Subject: Soft gripper for our handling bench

Hello,

Our robotics laboratory shows visitors and project partners how fragile things can be picked up. We need a soft pneumatic gripper with four fingers. We build our own equipment and expect to make about five a year, for our bench and for partner laboratories.

It has to lift a 60 g hen's egg, about 42 mm across, and take soft balls and sponges up to 65 mm. We place objects by hand, so open fingertips should stand at least 80 mm apart and reach at least 75 mm below the palm. Closing should take about a second. We also want to pinch with two fingers only.

Sharp objects will cut the fingers. A cut finger should be mended by warming, without glue, and changed while the gripper stays on its stand.

The gripper hangs under a stand plate indoors at room temperature. The plate has four M5 clearance holes on a 42 mm circle, a hollow spigot 28 mm outside and 24 mm inside, and a 4 mm dowel on the same circle, midway between two holes. Spigot and dowel stand 5 mm proud. Our pressure rig has four separate channels, 0 to 25 kPa, normally run at 20 kPa, on 6 x 4 mm polyurethane tube that comes down through the spigot.

Please stay within 150 mm wide with the fingers open, 170 mm high without tubes, and 200 g. People bump into the bench: allow for a 100 N sideways knock on the body.

Materials and bought parts should stay under 150 euros each, with no more than 300 euros for tooling in total. We have a general workshop with machine tools, cutters and printers, a polymer laboratory with presses and ovens, and the usual local subcontractors and catalogue suppliers.

Kind regards,
Laboratory workshop

## Design

**What an egg asks of four fingers**

A 60 g egg weighs 0.59 N, or 0.15 N a finger. The harder demand is travel. The tips must stand 80 mm apart and still close on 42 mm, with little force on the shell. The rig has a channel for each finger, so each gets its own air line and two can pinch alone. Regulators and valves stay on the rig, which helps the 200 g limit.

The other load is the 100 N knock. It should pass through the body straight to the stand.

**A finger that can be mended**

Moulded silicone fingers are the obvious choice, but a cut in cured silicone does not close with heat, and a mould with chamber cores would strain the 300 euro tooling budget. I choose self-healing rubber, Diels-Alder networks that take a set and fuse when warm. Sheet can be cut, folded over a simple comb and fused without glue. The oven that builds the finger also mends it.

Each finger is a row of nine chambers, 9 mm long at 11 mm pitch, on a flat strip 100 x 16.5 x 1.5 mm. The chambers and side walls are 0.75 mm soft sheet, modulus 0.72 MPa. The strip is a stiff grade of 8.21 MPa. In stretch the strip gives 16.5 x 1.5 x 8.21 = 203 N per unit strain. The soft walls at a fold give about 14 N, so air lengthens the chamber side and the finger curls toward the strip. A soft strip would give only 18 N, and much of the air's push would go into lengthening the finger.

**Torque from 20 kPa**

The air section is 16.5 x 13 mm. At 20 kPa it pushes with 0.020 x 215 = 4.3 N, centred 7.3 mm from the strip's middle, which makes 0.031 N m. The walls take a share. I estimate 0.024 N m useful at 20 kPa and 0.030 N m at 25 kPa, to be tested. Over the 88 mm from first fold to tip, 0.024 N m gives 0.27 N.

There is no motor, reducer or bearing: the chambers drive and the strip is the hinge. To reach an egg each tip moves 52 - 21 = 31 mm inward, about 5 degrees at each of the eight folds. The air passes under each fold through a gap of 2.5 mm.

**Getting the tips far enough apart**

Upright fingers hang straight. For an 80 mm opening their gripping faces would sit 40 mm from the centre, and with 15.5 mm of finger depth the root circle would be 111 mm across before any plastic surrounds it. That is a heavy body.

I lean the roots outward by 26 degrees instead, with seats 28 mm from the centre. The vented finger sags inward under its own weight. Taken as an even arc of 250 mm radius, this puts the tips 105 mm apart, 84 mm below the palm and about 135 mm across their outsides. The true curve is probably tighter, with tips nearer 89 mm apart. That still clears 80 mm, but the first finger must be measured.

**Holding soft rubber without crushing the air inlet**

Clamping the first chamber would squeeze the air space, and clamping the inlet tube would load its seal. So each finger gets a solid root, a sleeve 16.5 x 12.7 x 6 mm of the stiff grade, fused to the root wall. At 0.030 N m the seam sees about 30 / 321 = 0.09 MPa, taking its section as 16.5 x 10.8² / 6 mm³. I expect about 0.4 MPa at break, to be tested.

A clamp plate with two M2.5 screws squeezes the sleeve by 0.4 mm. I estimate about 40 N. The sleeve lies 8.75 mm below the screw line and the plate's toe bears up to 2.5 mm above it, so the toe takes 140 N and the screws 180 N together. At 0.06 N m each screw gives about 0.06 / (0.2 x 0.0025) = 120 N, enough for the pair when freshly tightened. PLA and rubber relax under a steady squeeze, so the grip on the sleeve must also be tested after a long spell clamped.

**From the supply tube into the finger**

The inlet is a soft TPE tube, 6.5 x 5.5 mm, thin enough to heat-seal into the root wall. Pushed straight into it, the 6 x 4 mm supply tube would pull on the finger with every tug, so a turned aluminium adapter joins them. Its stem widens the inlet tube from 6.5 to 7 mm inside the sleeve's 6.5 mm bore, which makes the seal. Two collars straddle a fork on the clamp plate, so a tug on the hose goes into the holder.

The narrowest passage is 2.5 mm. A finger holds about 9 x 7.5 x 13 x 16.5 mm = 14.5 cm³. Reaching 20 kPa takes some 3 cm³ of extra air, plus what the swelling adds, so this bore is no obstacle to a one-second close.

**A body in two prints**

At five a year, filament-printed PLA needs no tooling and suits a room-temperature bench. One closed body would need support under its roof and would hide the tube joints, so I split it. The holder prints palm down, and the housing prints with its mounting face down.

The holder is 28.5 mm high and 78.6 mm across the rim. A 35 mm square pocket lightens its core. The housing is 62 mm square, 39.5 mm high, with 2 mm walls. The adapters lean inward with the fingers, and the height lets the tubes bend at 30 mm radius into the central opening. With 10 mm less height, the tubes would run into the ring round that opening.

The knock acts 58.5 mm below the mounting face: 5.85 N m. Across screws 29.7 mm apart, that is about 98 N on each of two M5 inserts. At the joint between the prints it is 1.9 N m over 43 mm, or 22 N on each of two M3 screws. A diagonal knock loads one corner instead, with about 139 N on its M5 insert and 31 N on its M3 screw.

**Cutting, turning and buying**

All rubber pieces are cut from sheet. The chamber strip is then folded on the comb and set for an hour at 80 C. The sleeve is cut from four fused plies. The clamp plates print solid, lying on their outer face, so that bending runs along the layers. Screws, brass inserts and both tubes are bought.

**Building it and changing a finger**

Fuse the side walls to the folded strip, then the bottom strip. Seal in the inlet tube, fuse on the sleeve, and push in the adapter and push the supply tube onto it. Test each finger under water. With the inserts set, lay the fingers in their recesses and screw on the plates. Thread the tubes through the housing and fix it with four M3 screws from above.

To mend a finger, remove its plate and slide the finger down; adapter and tube follow. Hold the collars and pull the tube off. The housing stays on. The finger must leave the holder before warming, because the oven would soften PLA.

**Check against the request**

- Egg of 60 g: to be tested. On friction alone it needs a coefficient of 0.59 / (4 x 0.27) = 0.55, so the margin is thin unless the fingers curl under the egg. The rubber's friction on shell must be measured before release.
- Objects of 42 to 65 mm: to be tested on the first gripper.
- Opening of 80 mm: to be tested; 89 to 105 mm expected, depending on sag.
- Reach of 75 mm: met, 84 mm.
- Closing in a second: to be tested; the rig's regulators set it.
- Two-finger pinch: met in layout, with separate channels.
- Mending by heat: to be tested on a cut finger, and the seal at its stem with it, since the warm sleeve can take a set.
- Finger change on the stand: met, with two screws and one tube.
- Stand and tubes: met, with M5 threads on 42 mm, a 28.2 mm bore and a 4.2 mm dowel hole, both 6 mm deep for the 5 mm spigot and dowel, and barbs for 6 x 4 mm tube.
- Width of 150 mm: not shown yet. It is 135 mm at the drawn sag, but would be about 163 mm if the fingers hung straight, and thicker sheet will sag less. Measure it with that sheet, and reduce the lean of the seats if it is too wide. Height of 170 mm: met, 152 mm.
- Mass of 200 g: about 150 g estimated, to be weighed.
- Pressure: 20 kPa is the working point, to be proved. At 25 kPa I expect no margin in the thin walls, so the full rig range is missed for now. Set a relief valve just above 20 kPa until a finger has been burst-tested. Before release, the chamber strip and side walls must be made of thicker sheet that bursts only well above 25 kPa when tested, and the holder's recesses widened to suit. The model still has the 0.75 mm sheet and the narrower recesses that fit it. The thicker sheet will cost tip force, of which the egg leaves little to spare.
- Knock of 100 N: to be tested, with the pull-out strength of an M5 insert in this print to be compared with its 139 N.
- Cost: not costed. Materials and bought parts must be priced against 150 euros, and tooling against 300, before the first batch. Sheet-built fingers, printed bodies and catalogue hardware serve both limits.

Two trade-offs remain. Venting drops the object, and the housing screws can only be reached with the gripper off its stand.

design.py (build123d, millimetres) builds the pieces and their assembly, and ends with product, the parts list, where each made piece names the folder of its shop programs. Its other words: bodies: what moves as one, the first standing still; joins: how the copies of a body hold; joints: a tree, each at 0 in the pose drawn; order: each copy with the way it comes from, and how far; show: about six seconds of the product at work; stands: false if it is held, hung or bolted down; mounted: what a wall, door or bench holds; tube: a soft hose that may be pinched shut; limbs: a latch, tab or flap that bends as part of its piece; carries: the load of its use; yearly: how many are made in a year; spec: the ratings, loads, sizes and flows of such a product; drives: what moves each axis; tools: tool points with their payload.

FILE: design.py
"""Soft pneumatic gripper: four self-healing elastomer fingers in a printed holder."""

import math

from build123d import *


FINGERS = ("right", "back", "left", "front")

# Finger: X runs from the middle of the first chamber to the tip, Y outward from the gripping face
STRIP_L, STRIP_W, STRIP_T = 100, 16.5, 1.5
WALL = 0.75
CHAMBERS, PITCH, CHAMBER_L = 9, 11, 9
DEPTH, CROWN_R = 15.3, 3
FOLD_Y = 5.9  # centre of the fold at the bottom of each slot; the air passes under it
REST_R = 250  # the finger is fused straight; vented, it hangs curved under its own weight, drawn as this even arc
LIP = 1.5  # the bottom strip stands out beyond the first chamber
LAP, SEAM_OVER = 1.1, 0.2  # the side walls lap the edges of the bottom strip and stand proud of the chambers
INLET_D, INLET_BORE = 6.5, 5.5
INLET_Y, INLET_IN = 7.2, 1.5  # height, and depth in the first chamber
ROOT_X = -CHAMBER_L / 2
STEP = math.degrees(PITCH / REST_R)
FOLD_R = (REST_R + FOLD_Y) * math.sin(math.radians(STEP / 2)) - CHAMBER_L / 2
WALL_FOOT = (REST_R + FOLD_Y) * math.cos(math.radians(STEP / 2)) - REST_R  # where a chamber's wall runs into the fold
STRIP_SPAN = math.degrees(STRIP_L / (REST_R + STRIP_T / 2))
STRIP_START = (ROOT_X - LIP) / PITCH

# Sleeve: the finger's solid root, four plies of the stiff sheet, fused to the root wall and standing on the lip.
# The clamp grips it, so that no load reaches the inlet tube, and its bore seals that tube on the adapter's stem
SLEEVE_L, SLEEVE_H, SLEEVE_R = 4 * STRIP_T, 12.7, 0.5
INLET_L = SLEEVE_L + INLET_IN

# Holder: z = 0 is the palm
PALM_Z = 84.4  # over the finger tips
BODY, BODY_R = 62, 16  # across flats and corner radius, where holder and housing meet
HOLDER_H, PALM = 28.5, 56
LEAN = 26  # of the skirt and of the finger seats
RIM_Z, RIM_H = 9.5, 2
RIM = BODY + 2 * (HOLDER_H - RIM_Z - RIM_H) * math.tan(math.radians(LEAN))
SEAT_R, SEAT_Z = 28, 5.5  # under the middle of the first chamber
RECESS_W = 18.6
RECESS_X, ROOF = -6.3, 45  # upper end of the recess, and the slope at which it prints
SEAT_BLEND = 1  # the edge over which the bottom strip bends
POCKET, POCKET_R, POCKET_FLOOR = 35, 7, 3
FIT, LEAD_IN = 0.25, 0.4  # play a side, and chamfer, where pieces go together
SEAT = Plane((SEAT_R, 0, SEAT_Z), x_dir=Vector(0, 0, -1).rotate(Axis.Y, -LEAN), z_dir=(0, -1, 0))
SKIRT_Y = SEAT.to_local_coords(Vector(BODY / 2, 0, HOLDER_H)).Y

# Clamp, in the finger's axes. Screwed home on its foot at 0.06 N m, the plate squeezes the sleeve by 0.4, with about 40 N,
# and with it the lip of the bottom strip. The tongue's end backs the sleeve, and its fork drops between the adapter's collars
PLATE_W, PLATE_L, PLATE_T = 26.5, 14, 2.5
PLATE_X, PLATE_GAP = -19, 1  # upper edge, and gap to the skirt
PLATE_R, BEVEL_L, BEVEL_T = 1, 4, 1.8
CLAMP_SPAN, CLAMP_X, CLAMP_HOLE = 21.5, -16.5, 2.7
FOOT_L, FOOT_W = 6, 18  # the foot bears on the skirt between the screws
TOE_L, TOE_W = 2.5, 22.5  # its toe bears above them, on the skirt and on the rims of the inserts
TONGUE_W = 13
SADDLE_D, SADDLE_GAP, FORK_D = 9.8, 0.8, 7
PLATE_Y = SKIRT_Y + PLATE_GAP

# Barb adapter: z = 0 is the lower collar's face, against the sleeve. It stays on the finger. For healing, take off the plate,
# slide the finger down out of the straight saddle with its supply tube following, hold the collars and pull that tube off
COLLAR_D, COLLAR_L, GROOVE_L = 9.4, 1.5, 3
NECK_D, NECK_L = 6.5, 8
STEM_D, STEM_L, STEM_CREST, STEM_TIP = 6, 6.5, 6.4, 5  # widens the inlet tube's bore of 5.5 inside the sleeve
TAIL_D, TAIL_L, TAIL_CREST, TAIL_TIP = 4.2, 11, 4.8, 3.8  # for air tube 6 x 4
BARB_L, BARB_BACK, BARB_PITCH = 2.5, 0.4, 4
AIR_D = 2.5
COLLAR_X = ROOT_X - SLEEVE_L
COLLARS_L = 2 * COLLAR_L + GROOVE_L
SHOULDER = COLLARS_L + NECK_L
ADAPTER_TOP = SHOULDER + TAIL_L

# Outlines of its two ends, as diameter and distance from the tip
STEM = [(STEM_TIP, 0), (STEM_CREST, BARB_L), (STEM_D, BARB_L + BARB_BACK), (STEM_D, STEM_L), (COLLAR_D, STEM_L)]
TAIL = [(TAIL_TIP, 0), (TAIL_CREST, BARB_L), (TAIL_D, BARB_L + BARB_BACK), (TAIL_D, BARB_PITCH),
        (TAIL_CREST, BARB_PITCH + BARB_L), (TAIL_D, BARB_PITCH + BARB_L + BARB_BACK), (TAIL_D, TAIL_L),
        (NECK_D, TAIL_L), (NECK_D, TAIL_L + NECK_L), (COLLAR_D - 2 * LEAD_IN, TAIL_L + NECK_L), (COLLAR_D, TAIL_L + NECK_L + LEAD_IN)]

# Supply tube: it runs on to the pressure rig and is drawn cut short
TUBE_D, TUBE_BORE = 6, 4
TUBE_CIRCLE, TUBE_BEND_R, TUBE_END = 16.5, 30, 22

# Housing: z = 0 is its rim
HOUSING_H = 39.5
HOUSING_WALL, HOUSING_TOP = 2, 3
PILLAR_SPAN, PILLAR_D, PILLAR_BORE, PILLAR_BLEND = 43, 11, 7.2, 1.5
SPIGOT_D, SPIGOT_H, SPIGOT_SEAT = 7, 1.8, 2  # short of its seat's floor, so that rim and pillars bear
PILLAR_HOLE, HEAD_Z = 3.4, 6

# Mounting face: the gripper hangs under a plate of the laboratory's stand, by four M5 screws from above. That plate's
# hollow spigot, 28 x 24, centres it and lets the tubes through, and a dowel of 4 clocks it
FLANGE_CIRCLE, BOSS_D, BOSS_H = 42, 11, 11
PILOT_D, PILOT_L, PILOT_MOUTH = 28.2, 6, 1  # one opening for all four tubes, which lean together by themselves
DOWEL_D, DOWEL_L = 4.2, 6

# Screws: thread, length, head diameter, head height, key. Heat-set inserts: thread, hole, length.
# An insert is drawn at the size of its hole; its knurl is 0.3 to 0.5 larger and melts its way in
CLAMP_SCREW = (2.5, 8, 4.5, 2.5, 2)
HOUSING_SCREW = (3, 12, 6.72, 1.86, 2)
CLAMP_INSERT, HOUSING_INSERT, FLANGE_INSERT = (2.5, 3.5, 4), (3, 4, 4), (5, 6, 7)
INSERT_ROOM, INSERT_MOUTH = 2, 0.3  # room under an insert for the melt and the screw's tip, and its hole's chamfer

UP = (Align.CENTER, Align.CENTER, Align.MIN)
DOWN = (Align.CENTER, Align.CENTER, Align.MAX)
CURL_AXIS = Axis((0, -REST_R, 0), (0, 0, -1))
SEATS = [Plane(Rot(0, 0, 360 * k / len(FINGERS)) * SEAT.location) for k in range(len(FINGERS))]
ADAPTER = Pos(COLLAR_X, INLET_Y) * Rot(0, -90, 0)
SLEEVE = Plane.YZ.offset(COLLAR_X).location * Pos(STRIP_T, 0)
SUPPLY = ADAPTER * Pos(0, 0, SHOULDER)
PLATE = Pos(0, PLATE_Y + PLATE_T) * Rot(-90, 0, 0)
HOLDER = Pos(0, 0, PALM_Z)
HOUSING = Pos(0, 0, PALM_Z + HOLDER_H)
ROOTS = [HOLDER * seat.location for seat in SEATS]


def on_finger(chamber, x, y):
    """A point in the axes of a chamber, counted from 0 at the root; a half number is the fold between two."""
    return CURL_AXIS.position + Vector(x, REST_R + y).rotate(Axis.Z, -chamber * STEP)


def pillars(z):
    return [Pos(0, 0, z) * place for place in GridLocations(PILLAR_SPAN, PILLAR_SPAN, 2, 2).local_locations]


def flange_holes(z):
    return [Pos(0, 0, z) * place for place in PolarLocations(FLANGE_CIRCLE / 2, 4, start_angle=45).local_locations]


def clamp_screws(y):
    return [Pos(CLAMP_X, y, side * CLAMP_SPAN / 2) * Rot(-90, 0, 0) for side in (-1, 1)]


def chamber_row(inset, foot):
    """The side of the nine chambers, inset from their outside, standing at the height foot."""
    half, top = CHAMBER_L / 2 - inset, DEPTH - inset
    with BuildSketch() as row:
        with BuildLine():
            for k in range(CHAMBERS):
                start, end = (WALL_FOOT if k > 0 else 0), (WALL_FOOT if k < CHAMBERS - 1 else 0)
                corners = (-half, start), (-half, top), (half, top), (half, end)
                FilletPolyline(*[on_finger(k, x, y) for x, y in corners], radius=CROWN_R - inset)
            for k in range(CHAMBERS - 1):
                ThreePointArc(on_finger(k, half, WALL_FOOT), on_finger(k + 0.5, 0, FOLD_Y - FOLD_R - inset), on_finger(k + 1, -half, WALL_FOOT))
            Line(on_finger(CHAMBERS - 1, half, 0), on_finger(0, -half, 0))
        make_face()
        with Locations(CURL_AXIS.position):
            Circle(REST_R + foot, mode=Mode.SUBTRACT)
    return row.sketch


def make_chamber_strip():
    with BuildPart() as strip:
        extrude(chamber_row(0, STRIP_T), amount=STRIP_W / 2, both=True)
        extrude(chamber_row(WALL, STRIP_T - WALL), amount=STRIP_W, both=True, mode=Mode.SUBTRACT)
        with BuildSketch(Plane.YZ):
            with Locations((INLET_Y, 0)):
                Circle(INLET_D / 2)
        extrude(amount=-CHAMBER_L, mode=Mode.SUBTRACT)
    return strip.part


def make_side_wall():
    with BuildPart() as wall:
        extrude(chamber_row(-SEAM_OVER, STRIP_T - LAP), amount=WALL, dir=(0, 0, 1))
    return wall.part


def make_bottom_strip():
    root_end = Plane.YZ.rotated((0, 0, -STRIP_START * STEP))
    root_end.origin = on_finger(STRIP_START, 0, 0)
    with BuildPart() as strip:
        with BuildSketch(root_end):
            Rectangle(STRIP_T, STRIP_W, align=(Align.MIN, Align.CENTER))
        revolve(axis=CURL_AXIS, revolution_arc=STRIP_SPAN)
    return strip.part


def make_sleeve():
    """At its free size: the plate squeezes it, and the inlet tube widens its bore. X runs outward from its foot."""
    with BuildPart() as sleeve:
        with BuildSketch():
            RectangleRounded(SLEEVE_H, STRIP_W, SLEEVE_R, align=(Align.MIN, Align.CENTER))
            with Locations((INLET_Y - STRIP_T, 0)):
                Circle(INLET_D / 2, mode=Mode.SUBTRACT)
        extrude(amount=SLEEVE_L)
    return sleeve.part


def make_holder():
    with BuildPart() as holder:
        for z, across in ((0, PALM), (RIM_Z, RIM), (RIM_Z + RIM_H, RIM), (HOLDER_H, BODY)):
            with BuildSketch(Plane.XY.offset(z)):
                RectangleRounded(across, across, BODY_R + (across - BODY) / 2)
        loft(ruled=True)

        # Pocket that lightens the core
        with BuildSketch(Plane.XY.offset(POCKET_FLOOR)):
            RectangleRounded(POCKET, POCKET, POCKET_R)
        extrude(amount=HOLDER_H, mode=Mode.SUBTRACT)

        _, insert_d, insert_l = CLAMP_INSERT
        for seat in SEATS:
            # Recess for the finger's root
            roof_x = RECESS_X - DEPTH * math.tan(math.radians(ROOF - LEAN))
            with BuildSketch(seat):
                Polygon((RECESS_X, 0), (PITCH, 0), (PITCH, DEPTH), (roof_x, DEPTH), align=None)
            extrude(amount=RECESS_W / 2, both=True, mode=Mode.SUBTRACT)
            fillet(holder.edges().sort_by_distance(seat.from_local_coords((CHAMBER_L / 2, 0)))[0], SEAT_BLEND)

            # Bed for the sleeve; its gable centres and stops it, and leads the collars into the saddle
            half, eaves = STRIP_W / 2 + FIT, COLLAR_X + FIT
            with BuildSketch(seat * Plane.XZ.offset(-DEPTH).location):
                Polygon((ROOT_X, -half), (ROOT_X, half), (eaves, half), (eaves - half, 0), (eaves, -half), align=None)
            extrude(amount=DEPTH - STRIP_T, mode=Mode.SUBTRACT)

            # Slot for the clamp's tongue, and a straight saddle for the adapter
            with Locations(seat * Pos(0, INLET_Y - SADDLE_GAP / 2)):
                Box(HOLDER_H, DEPTH, TONGUE_W + 2 * FIT, align=(Align.MAX, Align.MIN, Align.CENTER), mode=Mode.SUBTRACT)
            with Locations(seat * ADAPTER):
                Cylinder(SADDLE_D / 2, HOLDER_H, align=UP, mode=Mode.SUBTRACT)

            # Holes for the clamp's inserts
            with Locations(*[seat * place for place in clamp_screws(SKIRT_Y)]):
                CounterSinkHole(insert_d / 2, insert_d / 2 + INSERT_MOUTH, insert_l + INSERT_ROOM, counter_sink_angle=90)

        # Seats for the housing's spigots, with an insert under each
        _, insert_d, insert_l = HOUSING_INSERT
        with Locations(*pillars(HOLDER_H)):
            CounterSinkHole(SPIGOT_D / 2 + FIT, SPIGOT_D / 2 + FIT + LEAD_IN, SPIGOT_SEAT, counter_sink_angle=90)
        with Locations(*pillars(HOLDER_H - SPIGOT_SEAT)):
            CounterSinkHole(insert_d / 2, insert_d / 2 + INSERT_MOUTH, insert_l + INSERT_ROOM, counter_sink_angle=90)
    return holder.part


def make_clamp_plate():
    """X as on the finger; z = 0 is the outer face, and the tongue points down."""
    lower_edge, from_upper_edge = PLATE_X + PLATE_L, (Align.MIN, Align.CENTER)
    with BuildPart() as plate:
        with BuildSketch():
            with Locations((PLATE_X, 0)):
                RectangleRounded(PLATE_L, PLATE_W, PLATE_R, align=from_upper_edge)
        extrude(amount=-PLATE_T)
        with BuildSketch(Plane.XZ):
            Polygon((lower_edge, 0), (lower_edge - BEVEL_L, 0), (lower_edge, -BEVEL_T), align=None)
        extrude(amount=PLATE_W, both=True, mode=Mode.SUBTRACT)

        # Foot and toe; the screws' shanks stay bare in the gap
        with BuildSketch(Plane.XY.offset(-PLATE_T)):
            with Locations((PLATE_X, 0)):
                Rectangle(FOOT_L, FOOT_W, align=from_upper_edge)
                Rectangle(TOE_L, TOE_W, align=from_upper_edge)
        extrude(amount=-PLATE_GAP)
        with Locations((CLAMP_X, -CLAMP_SPAN / 2), (CLAMP_X, CLAMP_SPAN / 2)):
            Hole(CLAMP_HOLE / 2)

        # Tongue, eased where it enters the slot and passes the sleeve
        with BuildSketch(Plane.XY.offset(-PLATE_T)):
            with Locations((PLATE_X, 0)):
                Rectangle(COLLAR_X - PLATE_X, TONGUE_W, align=from_upper_edge)
        extrude(amount=INLET_Y + SADDLE_GAP / 2 - PLATE_Y)
        chamfer(plate.faces().sort_by(Axis.Z)[0].edges().sort_by(Axis.X)[1:], LEAD_IN)

        # Outer half of the saddle, with the fork between the collars; its upper flank slopes and leads it in
        with Locations(PLATE.inverse() * ADAPTER):
            Cylinder(FORK_D / 2, PLATE_L, align=UP, mode=Mode.SUBTRACT)
            Cylinder(SADDLE_D / 2, COLLAR_L + FIT, align=UP, mode=Mode.SUBTRACT)
            with Locations((0, 0, COLLAR_L + GROOVE_L)):
                Cone(FORK_D / 2, SADDLE_D / 2, (SADDLE_D - FORK_D) / 2, align=DOWN, mode=Mode.SUBTRACT)
                Cylinder(SADDLE_D / 2, PLATE_L, align=UP, mode=Mode.SUBTRACT)
    return plate.part


def make_housing():
    with BuildPart() as housing:
        with BuildSketch():
            RectangleRounded(BODY, BODY, BODY_R)
        extrude(amount=HOUSING_H)

        # Room for the adapters and tubes, with a pillar in each corner
        with BuildSketch() as room:
            RectangleRounded(BODY - 2 * HOUSING_WALL, BODY - 2 * HOUSING_WALL, BODY_R - HOUSING_WALL)
            with Locations(*pillars(0)):
                Circle(PILLAR_D / 2, mode=Mode.SUBTRACT)
            fillet(room.vertices().group_by(lambda corner: corner.center().length, tol_digits=2)[-1], PILLAR_BLEND)
        extrude(amount=HOUSING_H - HOUSING_TOP, mode=Mode.SUBTRACT)

        # Under the mounting face: a ring round the pilot bore, and bosses for inserts and dowel
        dowel = Pos(0, FLANGE_CIRCLE / 2, HOUSING_H)
        with Locations((0, 0, HOUSING_H)):
            Cylinder(PILOT_D / 2 + HOUSING_WALL, PILOT_L, align=DOWN)
        with Locations(*flange_holes(HOUSING_H)):
            Cylinder(BOSS_D / 2, BOSS_H, align=DOWN)
        with Locations(dowel):
            Cylinder(DOWEL_D / 2 + HOUSING_WALL, DOWEL_L + HOUSING_WALL, align=DOWN)

        # Each pillar has a spigot, and a countersink at the bottom of a bore for the key
        with Locations(*pillars(0)):
            Cylinder(SPIGOT_D / 2, SPIGOT_H, align=DOWN)
        chamfer(housing.edges().group_by(Axis.Z)[0].filter_by(GeomType.CIRCLE), LEAD_IN)
        with Locations(*pillars(HEAD_Z + (PILLAR_BORE - HOUSING_SCREW[2]) / 2)):
            CounterSinkHole(PILLAR_HOLE / 2, PILLAR_BORE / 2, counter_sink_angle=90)

        # Blind holes for inserts and dowel, and the pilot bore, eased at both ends
        _, insert_d, insert_l = FLANGE_INSERT
        with Locations(*flange_holes(HOUSING_H)):
            CounterSinkHole(insert_d / 2, insert_d / 2 + INSERT_MOUTH, insert_l + INSERT_ROOM, counter_sink_angle=90)
        with Locations(dowel):
            CounterSinkHole(DOWEL_D / 2, DOWEL_D / 2 + LEAD_IN, DOWEL_L, counter_sink_angle=90)
        with Locations((0, 0, HOUSING_H)):
            CounterSinkHole(PILOT_D / 2, PILOT_D / 2 + LEAD_IN, PILOT_L, counter_sink_angle=90)
        chamfer(housing.edges().filter_by(GeomType.CIRCLE).filter_by(lambda edge: abs(edge.radius - PILOT_D / 2) < 0.01).group_by(Axis.Z)[0], PILOT_MOUTH)
    return housing.part


def make_barb_adapter():
    stem, tail = [(d / 2, along - STEM_L) for d, along in STEM], [(d / 2, ADAPTER_TOP - along) for d, along in TAIL]
    with BuildPart() as adapter:
        with BuildSketch(Plane.XZ):
            Polygon((AIR_D / 2, -STEM_L), *stem, *reversed(tail), (AIR_D / 2, ADAPTER_TOP), align=None)
        revolve(axis=Axis.Z)
        with BuildSketch(Plane.XZ):
            with Locations((NECK_D / 2, COLLAR_L)):
                Rectangle(COLLAR_D, GROOVE_L, align=(Align.MIN, Align.MIN))
        revolve(axis=Axis.Z, mode=Mode.SUBTRACT)
    return adapter.part


def make_inlet_tube():
    """As fitted: widened by the stem."""
    wall = (INLET_D - INLET_BORE) / 2
    bore = [(STEM_D / 2, 0), (STEM_D / 2, BARB_L - STEM_L), (INLET_BORE / 2, -STEM_L), (INLET_BORE / 2, -INLET_L)]
    with BuildPart() as tube:
        with BuildSketch(Plane.XZ):
            Polygon(*bore, *[(r + wall, z) for r, z in reversed(bore)], align=None)
        revolve(axis=Axis.Z)
    return tube.part


def supply_path():
    """From the adapter's shoulder along z, then bent upright through the opening of the housing."""
    inward, lean = (SEAT.location * SUPPLY).position.X - TUBE_CIRCLE / 2, math.radians(LEAN)
    with BuildLine(Plane.YZ) as path:
        straight = Line((0, 0), (0, (inward - TUBE_BEND_R * (1 - math.cos(lean))) / math.sin(lean)))
        bend = JernArc(straight @ 1, straight % 1, TUBE_BEND_R, -LEAN)
        PolarLine(bend @ 1, TUBE_END, 90 - LEAN)
    return path.wire()


def make_supply_tube():
    path = supply_path()
    with BuildPart() as tube:
        with BuildSketch():
            Circle(TUBE_D / 2)
            Circle(TUBE_BORE / 2, mode=Mode.SUBTRACT)
        sweep(path=path)
    return tube.part


def make_cap_screw(d, length, head_d, head_h, key):
    with BuildPart() as screw:
        Cylinder(head_d / 2, head_h, align=UP)
        chamfer(screw.edges().sort_by(Axis.Z)[-1], d / 10)
        Cylinder(d / 2, length, align=DOWN)
        with BuildSketch(Plane.XY.offset(head_h)):
            RegularPolygon(key / 2, 6, major_radius=False)
        extrude(amount=-0.55 * head_h, mode=Mode.SUBTRACT)
    return screw.part


def make_countersunk_screw(d, length, head_d, head_h, key):
    with BuildPart() as screw:
        Cone(d / 2, head_d / 2, head_h, align=DOWN)
        Cylinder(d / 2, length, align=DOWN)
        with BuildSketch():
            RegularPolygon(key / 2, 6, major_radius=False)
        extrude(amount=-0.6 * head_h, mode=Mode.SUBTRACT)
    return screw.part


def make_insert(thread, d, length):
    with BuildPart() as insert:
        Cylinder(d / 2, length, align=DOWN)
        Hole(thread / 2)
    return insert.part


if __name__ == "__main__":
    chamber_strip, side_wall, bottom_strip = make_chamber_strip(), make_side_wall(), make_bottom_strip()
    clamp_plate, adapter = make_clamp_plate(), make_barb_adapter()
    inlet_tube, sleeve, supply_tube = make_inlet_tube(), make_sleeve(), make_supply_tube()
    clamp_screw, housing_screw = make_cap_screw(*CLAMP_SCREW), make_countersunk_screw(*HOUSING_SCREW)
    clamp_insert, housing_insert, flange_insert = make_insert(*CLAMP_INSERT), make_insert(*HOUSING_INSERT), make_insert(*FLANGE_INSERT)
    assembly = Compound(children=[
        HOLDER * make_holder(),  # Holder-1
        HOUSING * make_housing(),  # Housing-1
        *[root * chamber_strip for root in ROOTS],  # Chamber strip
        *[root * Pos(0, 0, z) * side_wall for root in ROOTS for z in (-STRIP_W / 2 - WALL, STRIP_W / 2)],  # Side wall
        *[root * bottom_strip for root in ROOTS],  # Bottom strip
        *[root * ADAPTER * inlet_tube for root in ROOTS],  # Inlet tube
        *[root * ADAPTER * adapter for root in ROOTS],  # Barb adapter
        *[root * SLEEVE * sleeve for root in ROOTS],  # Sleeve
        *[root * SUPPLY * supply_tube for root in (ROOTS[1], ROOTS[2])],  # Clear supply tube
        *[root * SUPPLY * supply_tube for root in (ROOTS[0], ROOTS[3])],  # Blue supply tube
        *[root * PLATE * clamp_plate for root in ROOTS],  # Clamp plate
        *[root * place * clamp_screw for root in ROOTS for place in clamp_screws(PLATE_Y + PLATE_T)],  # Clamp screw
        *[root * place * clamp_insert for root in ROOTS for place in clamp_screws(SKIRT_Y)],  # Clamp insert
        *[HOUSING * place * housing_screw for place in pillars(HEAD_Z)],  # Housing screw
        *[HOUSING * place * housing_insert for place in pillars(-SPIGOT_SEAT)],  # Housing insert
        *[HOUSING * place * flange_insert for place in flange_holes(HOUSING_H)],  # Flange insert
    ])


# Each finger is one axis on an air channel of its own, and all eight folds open alike. That even curl is set down as a bend
# at the first fold and a curl of the same four sheets at the fifth. The same air drives both, so they always stand in one
# ratio, and at the end of the range the two together have turned the line from root to tip by 72 degrees
BEND_FOLD, BEND_RANGE = 0.5, 40
CURL_FOLD, CURL_RATIO = 4.5, 2
BEND_SPEED = 40  # degrees a second, the whole range in a second; an estimate, since the rig's regulators set it
WORK_KPA, TOP_KPA = 20, 25
TORQUE_PER_KPA = 0.0012  # N m; an estimate: 0.3 N at the tip at the top pressure
PAYLOAD_KG = 0.06  # an egg, shared by the four fingers

SUPPLY_TUBES = ("Blue supply tube-1", "Clear supply tube-1", "Clear supply tube-2", "Blue supply tube-2")
ALL_FOUR = (1, 2, 3, 4)


def point(place, at):
    return list((place * Pos(at)).position)


def way(place, *along):
    return list((place * Pos(along)).position - place.position)


def copies(piece, numbers):
    return [f"{piece}-{n}" for n in numbers]


bodies = {"holder": ["Holder-1"]}
# All inserts are knurled and melted in with a hot tip
joins = [[insert, "Holder-1", "press"] for insert in copies("Housing insert", ALL_FOUR)]
joins += [[insert, "Housing-1", "press"] for insert in copies("Flange insert", ALL_FOUR)]
joints, limbs, drives, tools, flows, insert_steps, finger_steps = [], [], [], [], [], [], []

for n, (name, root, supply) in enumerate(zip(FINGERS, ROOTS, SUPPLY_TUBES), 1):
    chambers, strip, inlet, barb, sleeve = (f"{piece}-{n}" for piece in ("Chamber strip", "Bottom strip", "Inlet tube", "Barb adapter", "Sleeve"))
    walls, screws, inserts = (copies(piece, (2 * n - 1, 2 * n)) for piece in ("Side wall", "Clamp screw", "Clamp insert"))
    sheets = {"chambers": chambers, "strip": strip, "wall a": walls[0], "wall b": walls[1]}
    outward, upward, across = way(root, 0, 1, 0), way(root, -1, 0, 0), way(root, 0, 0, -1)
    bodies[f"{name} finger"] = list(sheets.values())

    # Sheets and sleeve are fused to each other in the oven at 85 C; a hot tool at 120 C melts the root wall onto the inlet tube
    joins += [[chambers, other, "weld"] for other in (*walls, strip, sleeve, inlet)] + [[strip, wall, "weld"] for wall in walls]
    # Both tubes are stretched over barbs. The stem makes the inlet tube 0.5 tight in the sleeve, where it seals with some
    # 0.25 MPa, ten times the top pressure. The clamp screws hold the sleeve, squeezed between plate and holder
    joins += [[inlet, barb, "press"], [supply, barb, "press"], [sleeve, inlet, "press"]]
    joins += [[insert, "Holder-1", "press"] for insert in inserts]

    joints.append({"name": f"{name} bend", "type": "hinge", "on": "holder", "moves": f"{name} finger", "flexes": chambers,
                   "at": point(root, on_finger(BEND_FOLD, 0, STRIP_T / 2)), "axis": across, "range": [0, BEND_RANGE]})
    outer_half = [[on_finger(CURL_FOLD, 0, DEPTH * 2 / 3).X, -STRIP_L, -STRIP_W], [STRIP_L, DEPTH, STRIP_W]]
    limbs += [{"name": f"{name} curl, {sheet}", "of": copy, "box": outer_half, "at": point(root, on_finger(CURL_FOLD, 0, STRIP_T / 2)),
               "axis": across, "range": [0, CURL_RATIO * BEND_RANGE]} for sheet, copy in sheets.items()]
    drives.append({"joint": f"{name} bend", "by": [sleeve, chambers], "rated": WORK_KPA * TORQUE_PER_KPA, "peak": TOP_KPA * TORQUE_PER_KPA, "speed": BEND_SPEED})
    tools.append({"on": strip, "at": point(root, on_finger(CHAMBERS - 1, 0, 0)), "payload_kg": PAYLOAD_KG / len(FINGERS)})

    # Air: an outside rig regulates each channel from 0 to 25 kPa and vents it to let go; nothing on the gripper is electric.
    # It runs through supply tube, adapter and inlet tube into the first chamber, and under the folds to the ninth.
    flows.append({"of": "air", "bar": TOP_KPA / 100, "bore": 2, "in": point(root * SUPPLY, supply_path() @ 0.97),
                  "out": point(root, on_finger(CHAMBERS - 1, 0, DEPTH / 2))})

    insert_steps.append({"put": inserts, "from": outward, "travel": 10})
    finger_steps += [
        {"group": f"{name} finger", "steps": [
            {"put": [chambers]},
            {"put": [walls[0]], "from": across, "travel": 10},
            {"put": [walls[1]], "from": way(root, 0, 0, 1), "travel": 10},
            {"put": [strip], "from": way(root, 0, -1, 0), "travel": 25},
            {"put": [inlet], "from": upward, "travel": 10},
            {"put": [sleeve], "from": upward, "travel": 15},
            {"put": [barb], "from": upward, "travel": 20},
            {"put": [supply], "from": upward, "travel": 20}]},
        {"put": [f"@{name} finger"], "from": outward, "travel": 45},
        {"put": [f"Clamp plate-{n}"], "from": outward, "travel": 15},
        {"put": screws, "from": outward, "travel": 15}]


def grip(bend, fingers=FINGERS):
    """The one pose that a pressure gives these fingers."""
    return {move["name"]: angle for moves, angle in ((joints, bend), (limbs, CURL_RATIO * bend)) for move in moves if move["name"].startswith(fingers)}


product = {
    "name": "Soft pneumatic four-finger gripper",
    "yearly": 5,  # a laboratory's demonstrator
    "pieces": {
        "Holder": {"folder": "holder", "material": "PLA", "finish": "#e4e4ec plastic"},
        "Housing": {"folder": "housing", "material": "PLA", "finish": "#d6d8de plastic"},
        "Clamp plate": {"folder": "clamp_plate", "material": "PLA", "finish": "#e4e4ec plastic"},
        "Chamber strip": {"folder": "chamber_strip", "material": "rubber", "finish": "#9c2a1e plastic"},
        "Side wall": {"folder": "side_wall", "material": "rubber", "finish": "#c93f1a plastic"},
        "Bottom strip": {"folder": "bottom_strip", "material": "rubber", "finish": "#55202f plastic"},
        "Sleeve": {"folder": "sleeve", "material": "rubber", "finish": "#55202f plastic"},
        "Barb adapter": {"folder": "barb_adapter", "material": "aluminium 6061-T6", "finish": "aluminium"},
        "Inlet tube": {"bought": "soft laboratory tube 6.5 x 5.5", "material": "TPE", "finish": "clear", "tube": INLET_D, "grams": 0.1},
        "Clear supply tube": {"bought": "polyurethane air tube 6 x 4, clear", "material": "TPU", "finish": "clear", "grams": 1},
        "Blue supply tube": {"bought": "polyurethane air tube 6 x 4, blue", "material": "TPU", "finish": "#2a6fc4 plastic", "grams": 1},
        "Clamp screw": {"bought": "ISO4762 M2.5x8", "finish": "blackened steel"},
        "Housing screw": {"bought": "ISO10642 M3x12", "finish": "blackened steel"},
        "Clamp insert": {"bought": "INSERT M2.5x4"},
        "Housing insert": {"bought": "INSERT M3x4"},
        "Flange insert": {"bought": "INSERT M5x7"},
    },
    "bodies": bodies,
    "joins": joins,
    "joints": joints,
    "limbs": limbs,
    "drives": drives,
    "tools": tools,
    "order": [
        {"put": ["Holder-1"]},
        {"put": copies("Housing insert", ALL_FOUR), "from": [0, 0, 1], "travel": 10},
        *insert_steps,
        *finger_steps,
        {"group": "housing", "steps": [{"put": ["Housing-1"]}, {"put": copies("Flange insert", ALL_FOUR), "from": [0, 0, 1], "travel": 10}]},
        {"put": ["@housing"], "from": [0, 0, 1], "travel": 70},
        {"put": copies("Housing screw", ALL_FOUR), "from": [0, 0, 1], "travel": 50},
    ],
    "show": [
        {"move": grip(7), "seconds": 1.1},  # on a sponge of 65
        {"move": grip(9), "seconds": 0.8},  # under a ball of 58
        {"move": grip(11), "seconds": 0.7},  # round an egg of 42
        {"move": grip(0), "seconds": 0.6},
        {"move": grip(14, ("right", "left")), "seconds": 0.7},  # a pinch between two fingers
        {"move": grip(0), "seconds": 0.5},
        {"move": grip(24, ("front",)), "seconds": 0.9},  # one finger alone, on its own channel
        {"move": grip(0), "seconds": 1.2},
    ],
    "carries": [{"on": copies("Bottom strip", ALL_FOUR), "newtons": round(PAYLOAD_KG * 9.81, 1)}],
    # It hangs from the stand by the four M5 inserts
    "stands": False,
    "mounted": ["Housing-1"],
    "spec": {"grams": 150, "flows": flows, "mates": [["Housing-1", f"PCD {FLANGE_CIRCLE}"]],
             "loads": [{"on": "Holder-1", "newtons": 100, "way": [1, 0, 0], "at": [-RIM / 2, BODY / 4, PALM_Z + RIM_Z]},  # a knock on the rim
                       *[{"in": copy, "bar": TOP_KPA / 100} for copy in copies("Chamber strip", ALL_FOUR)]]},
}
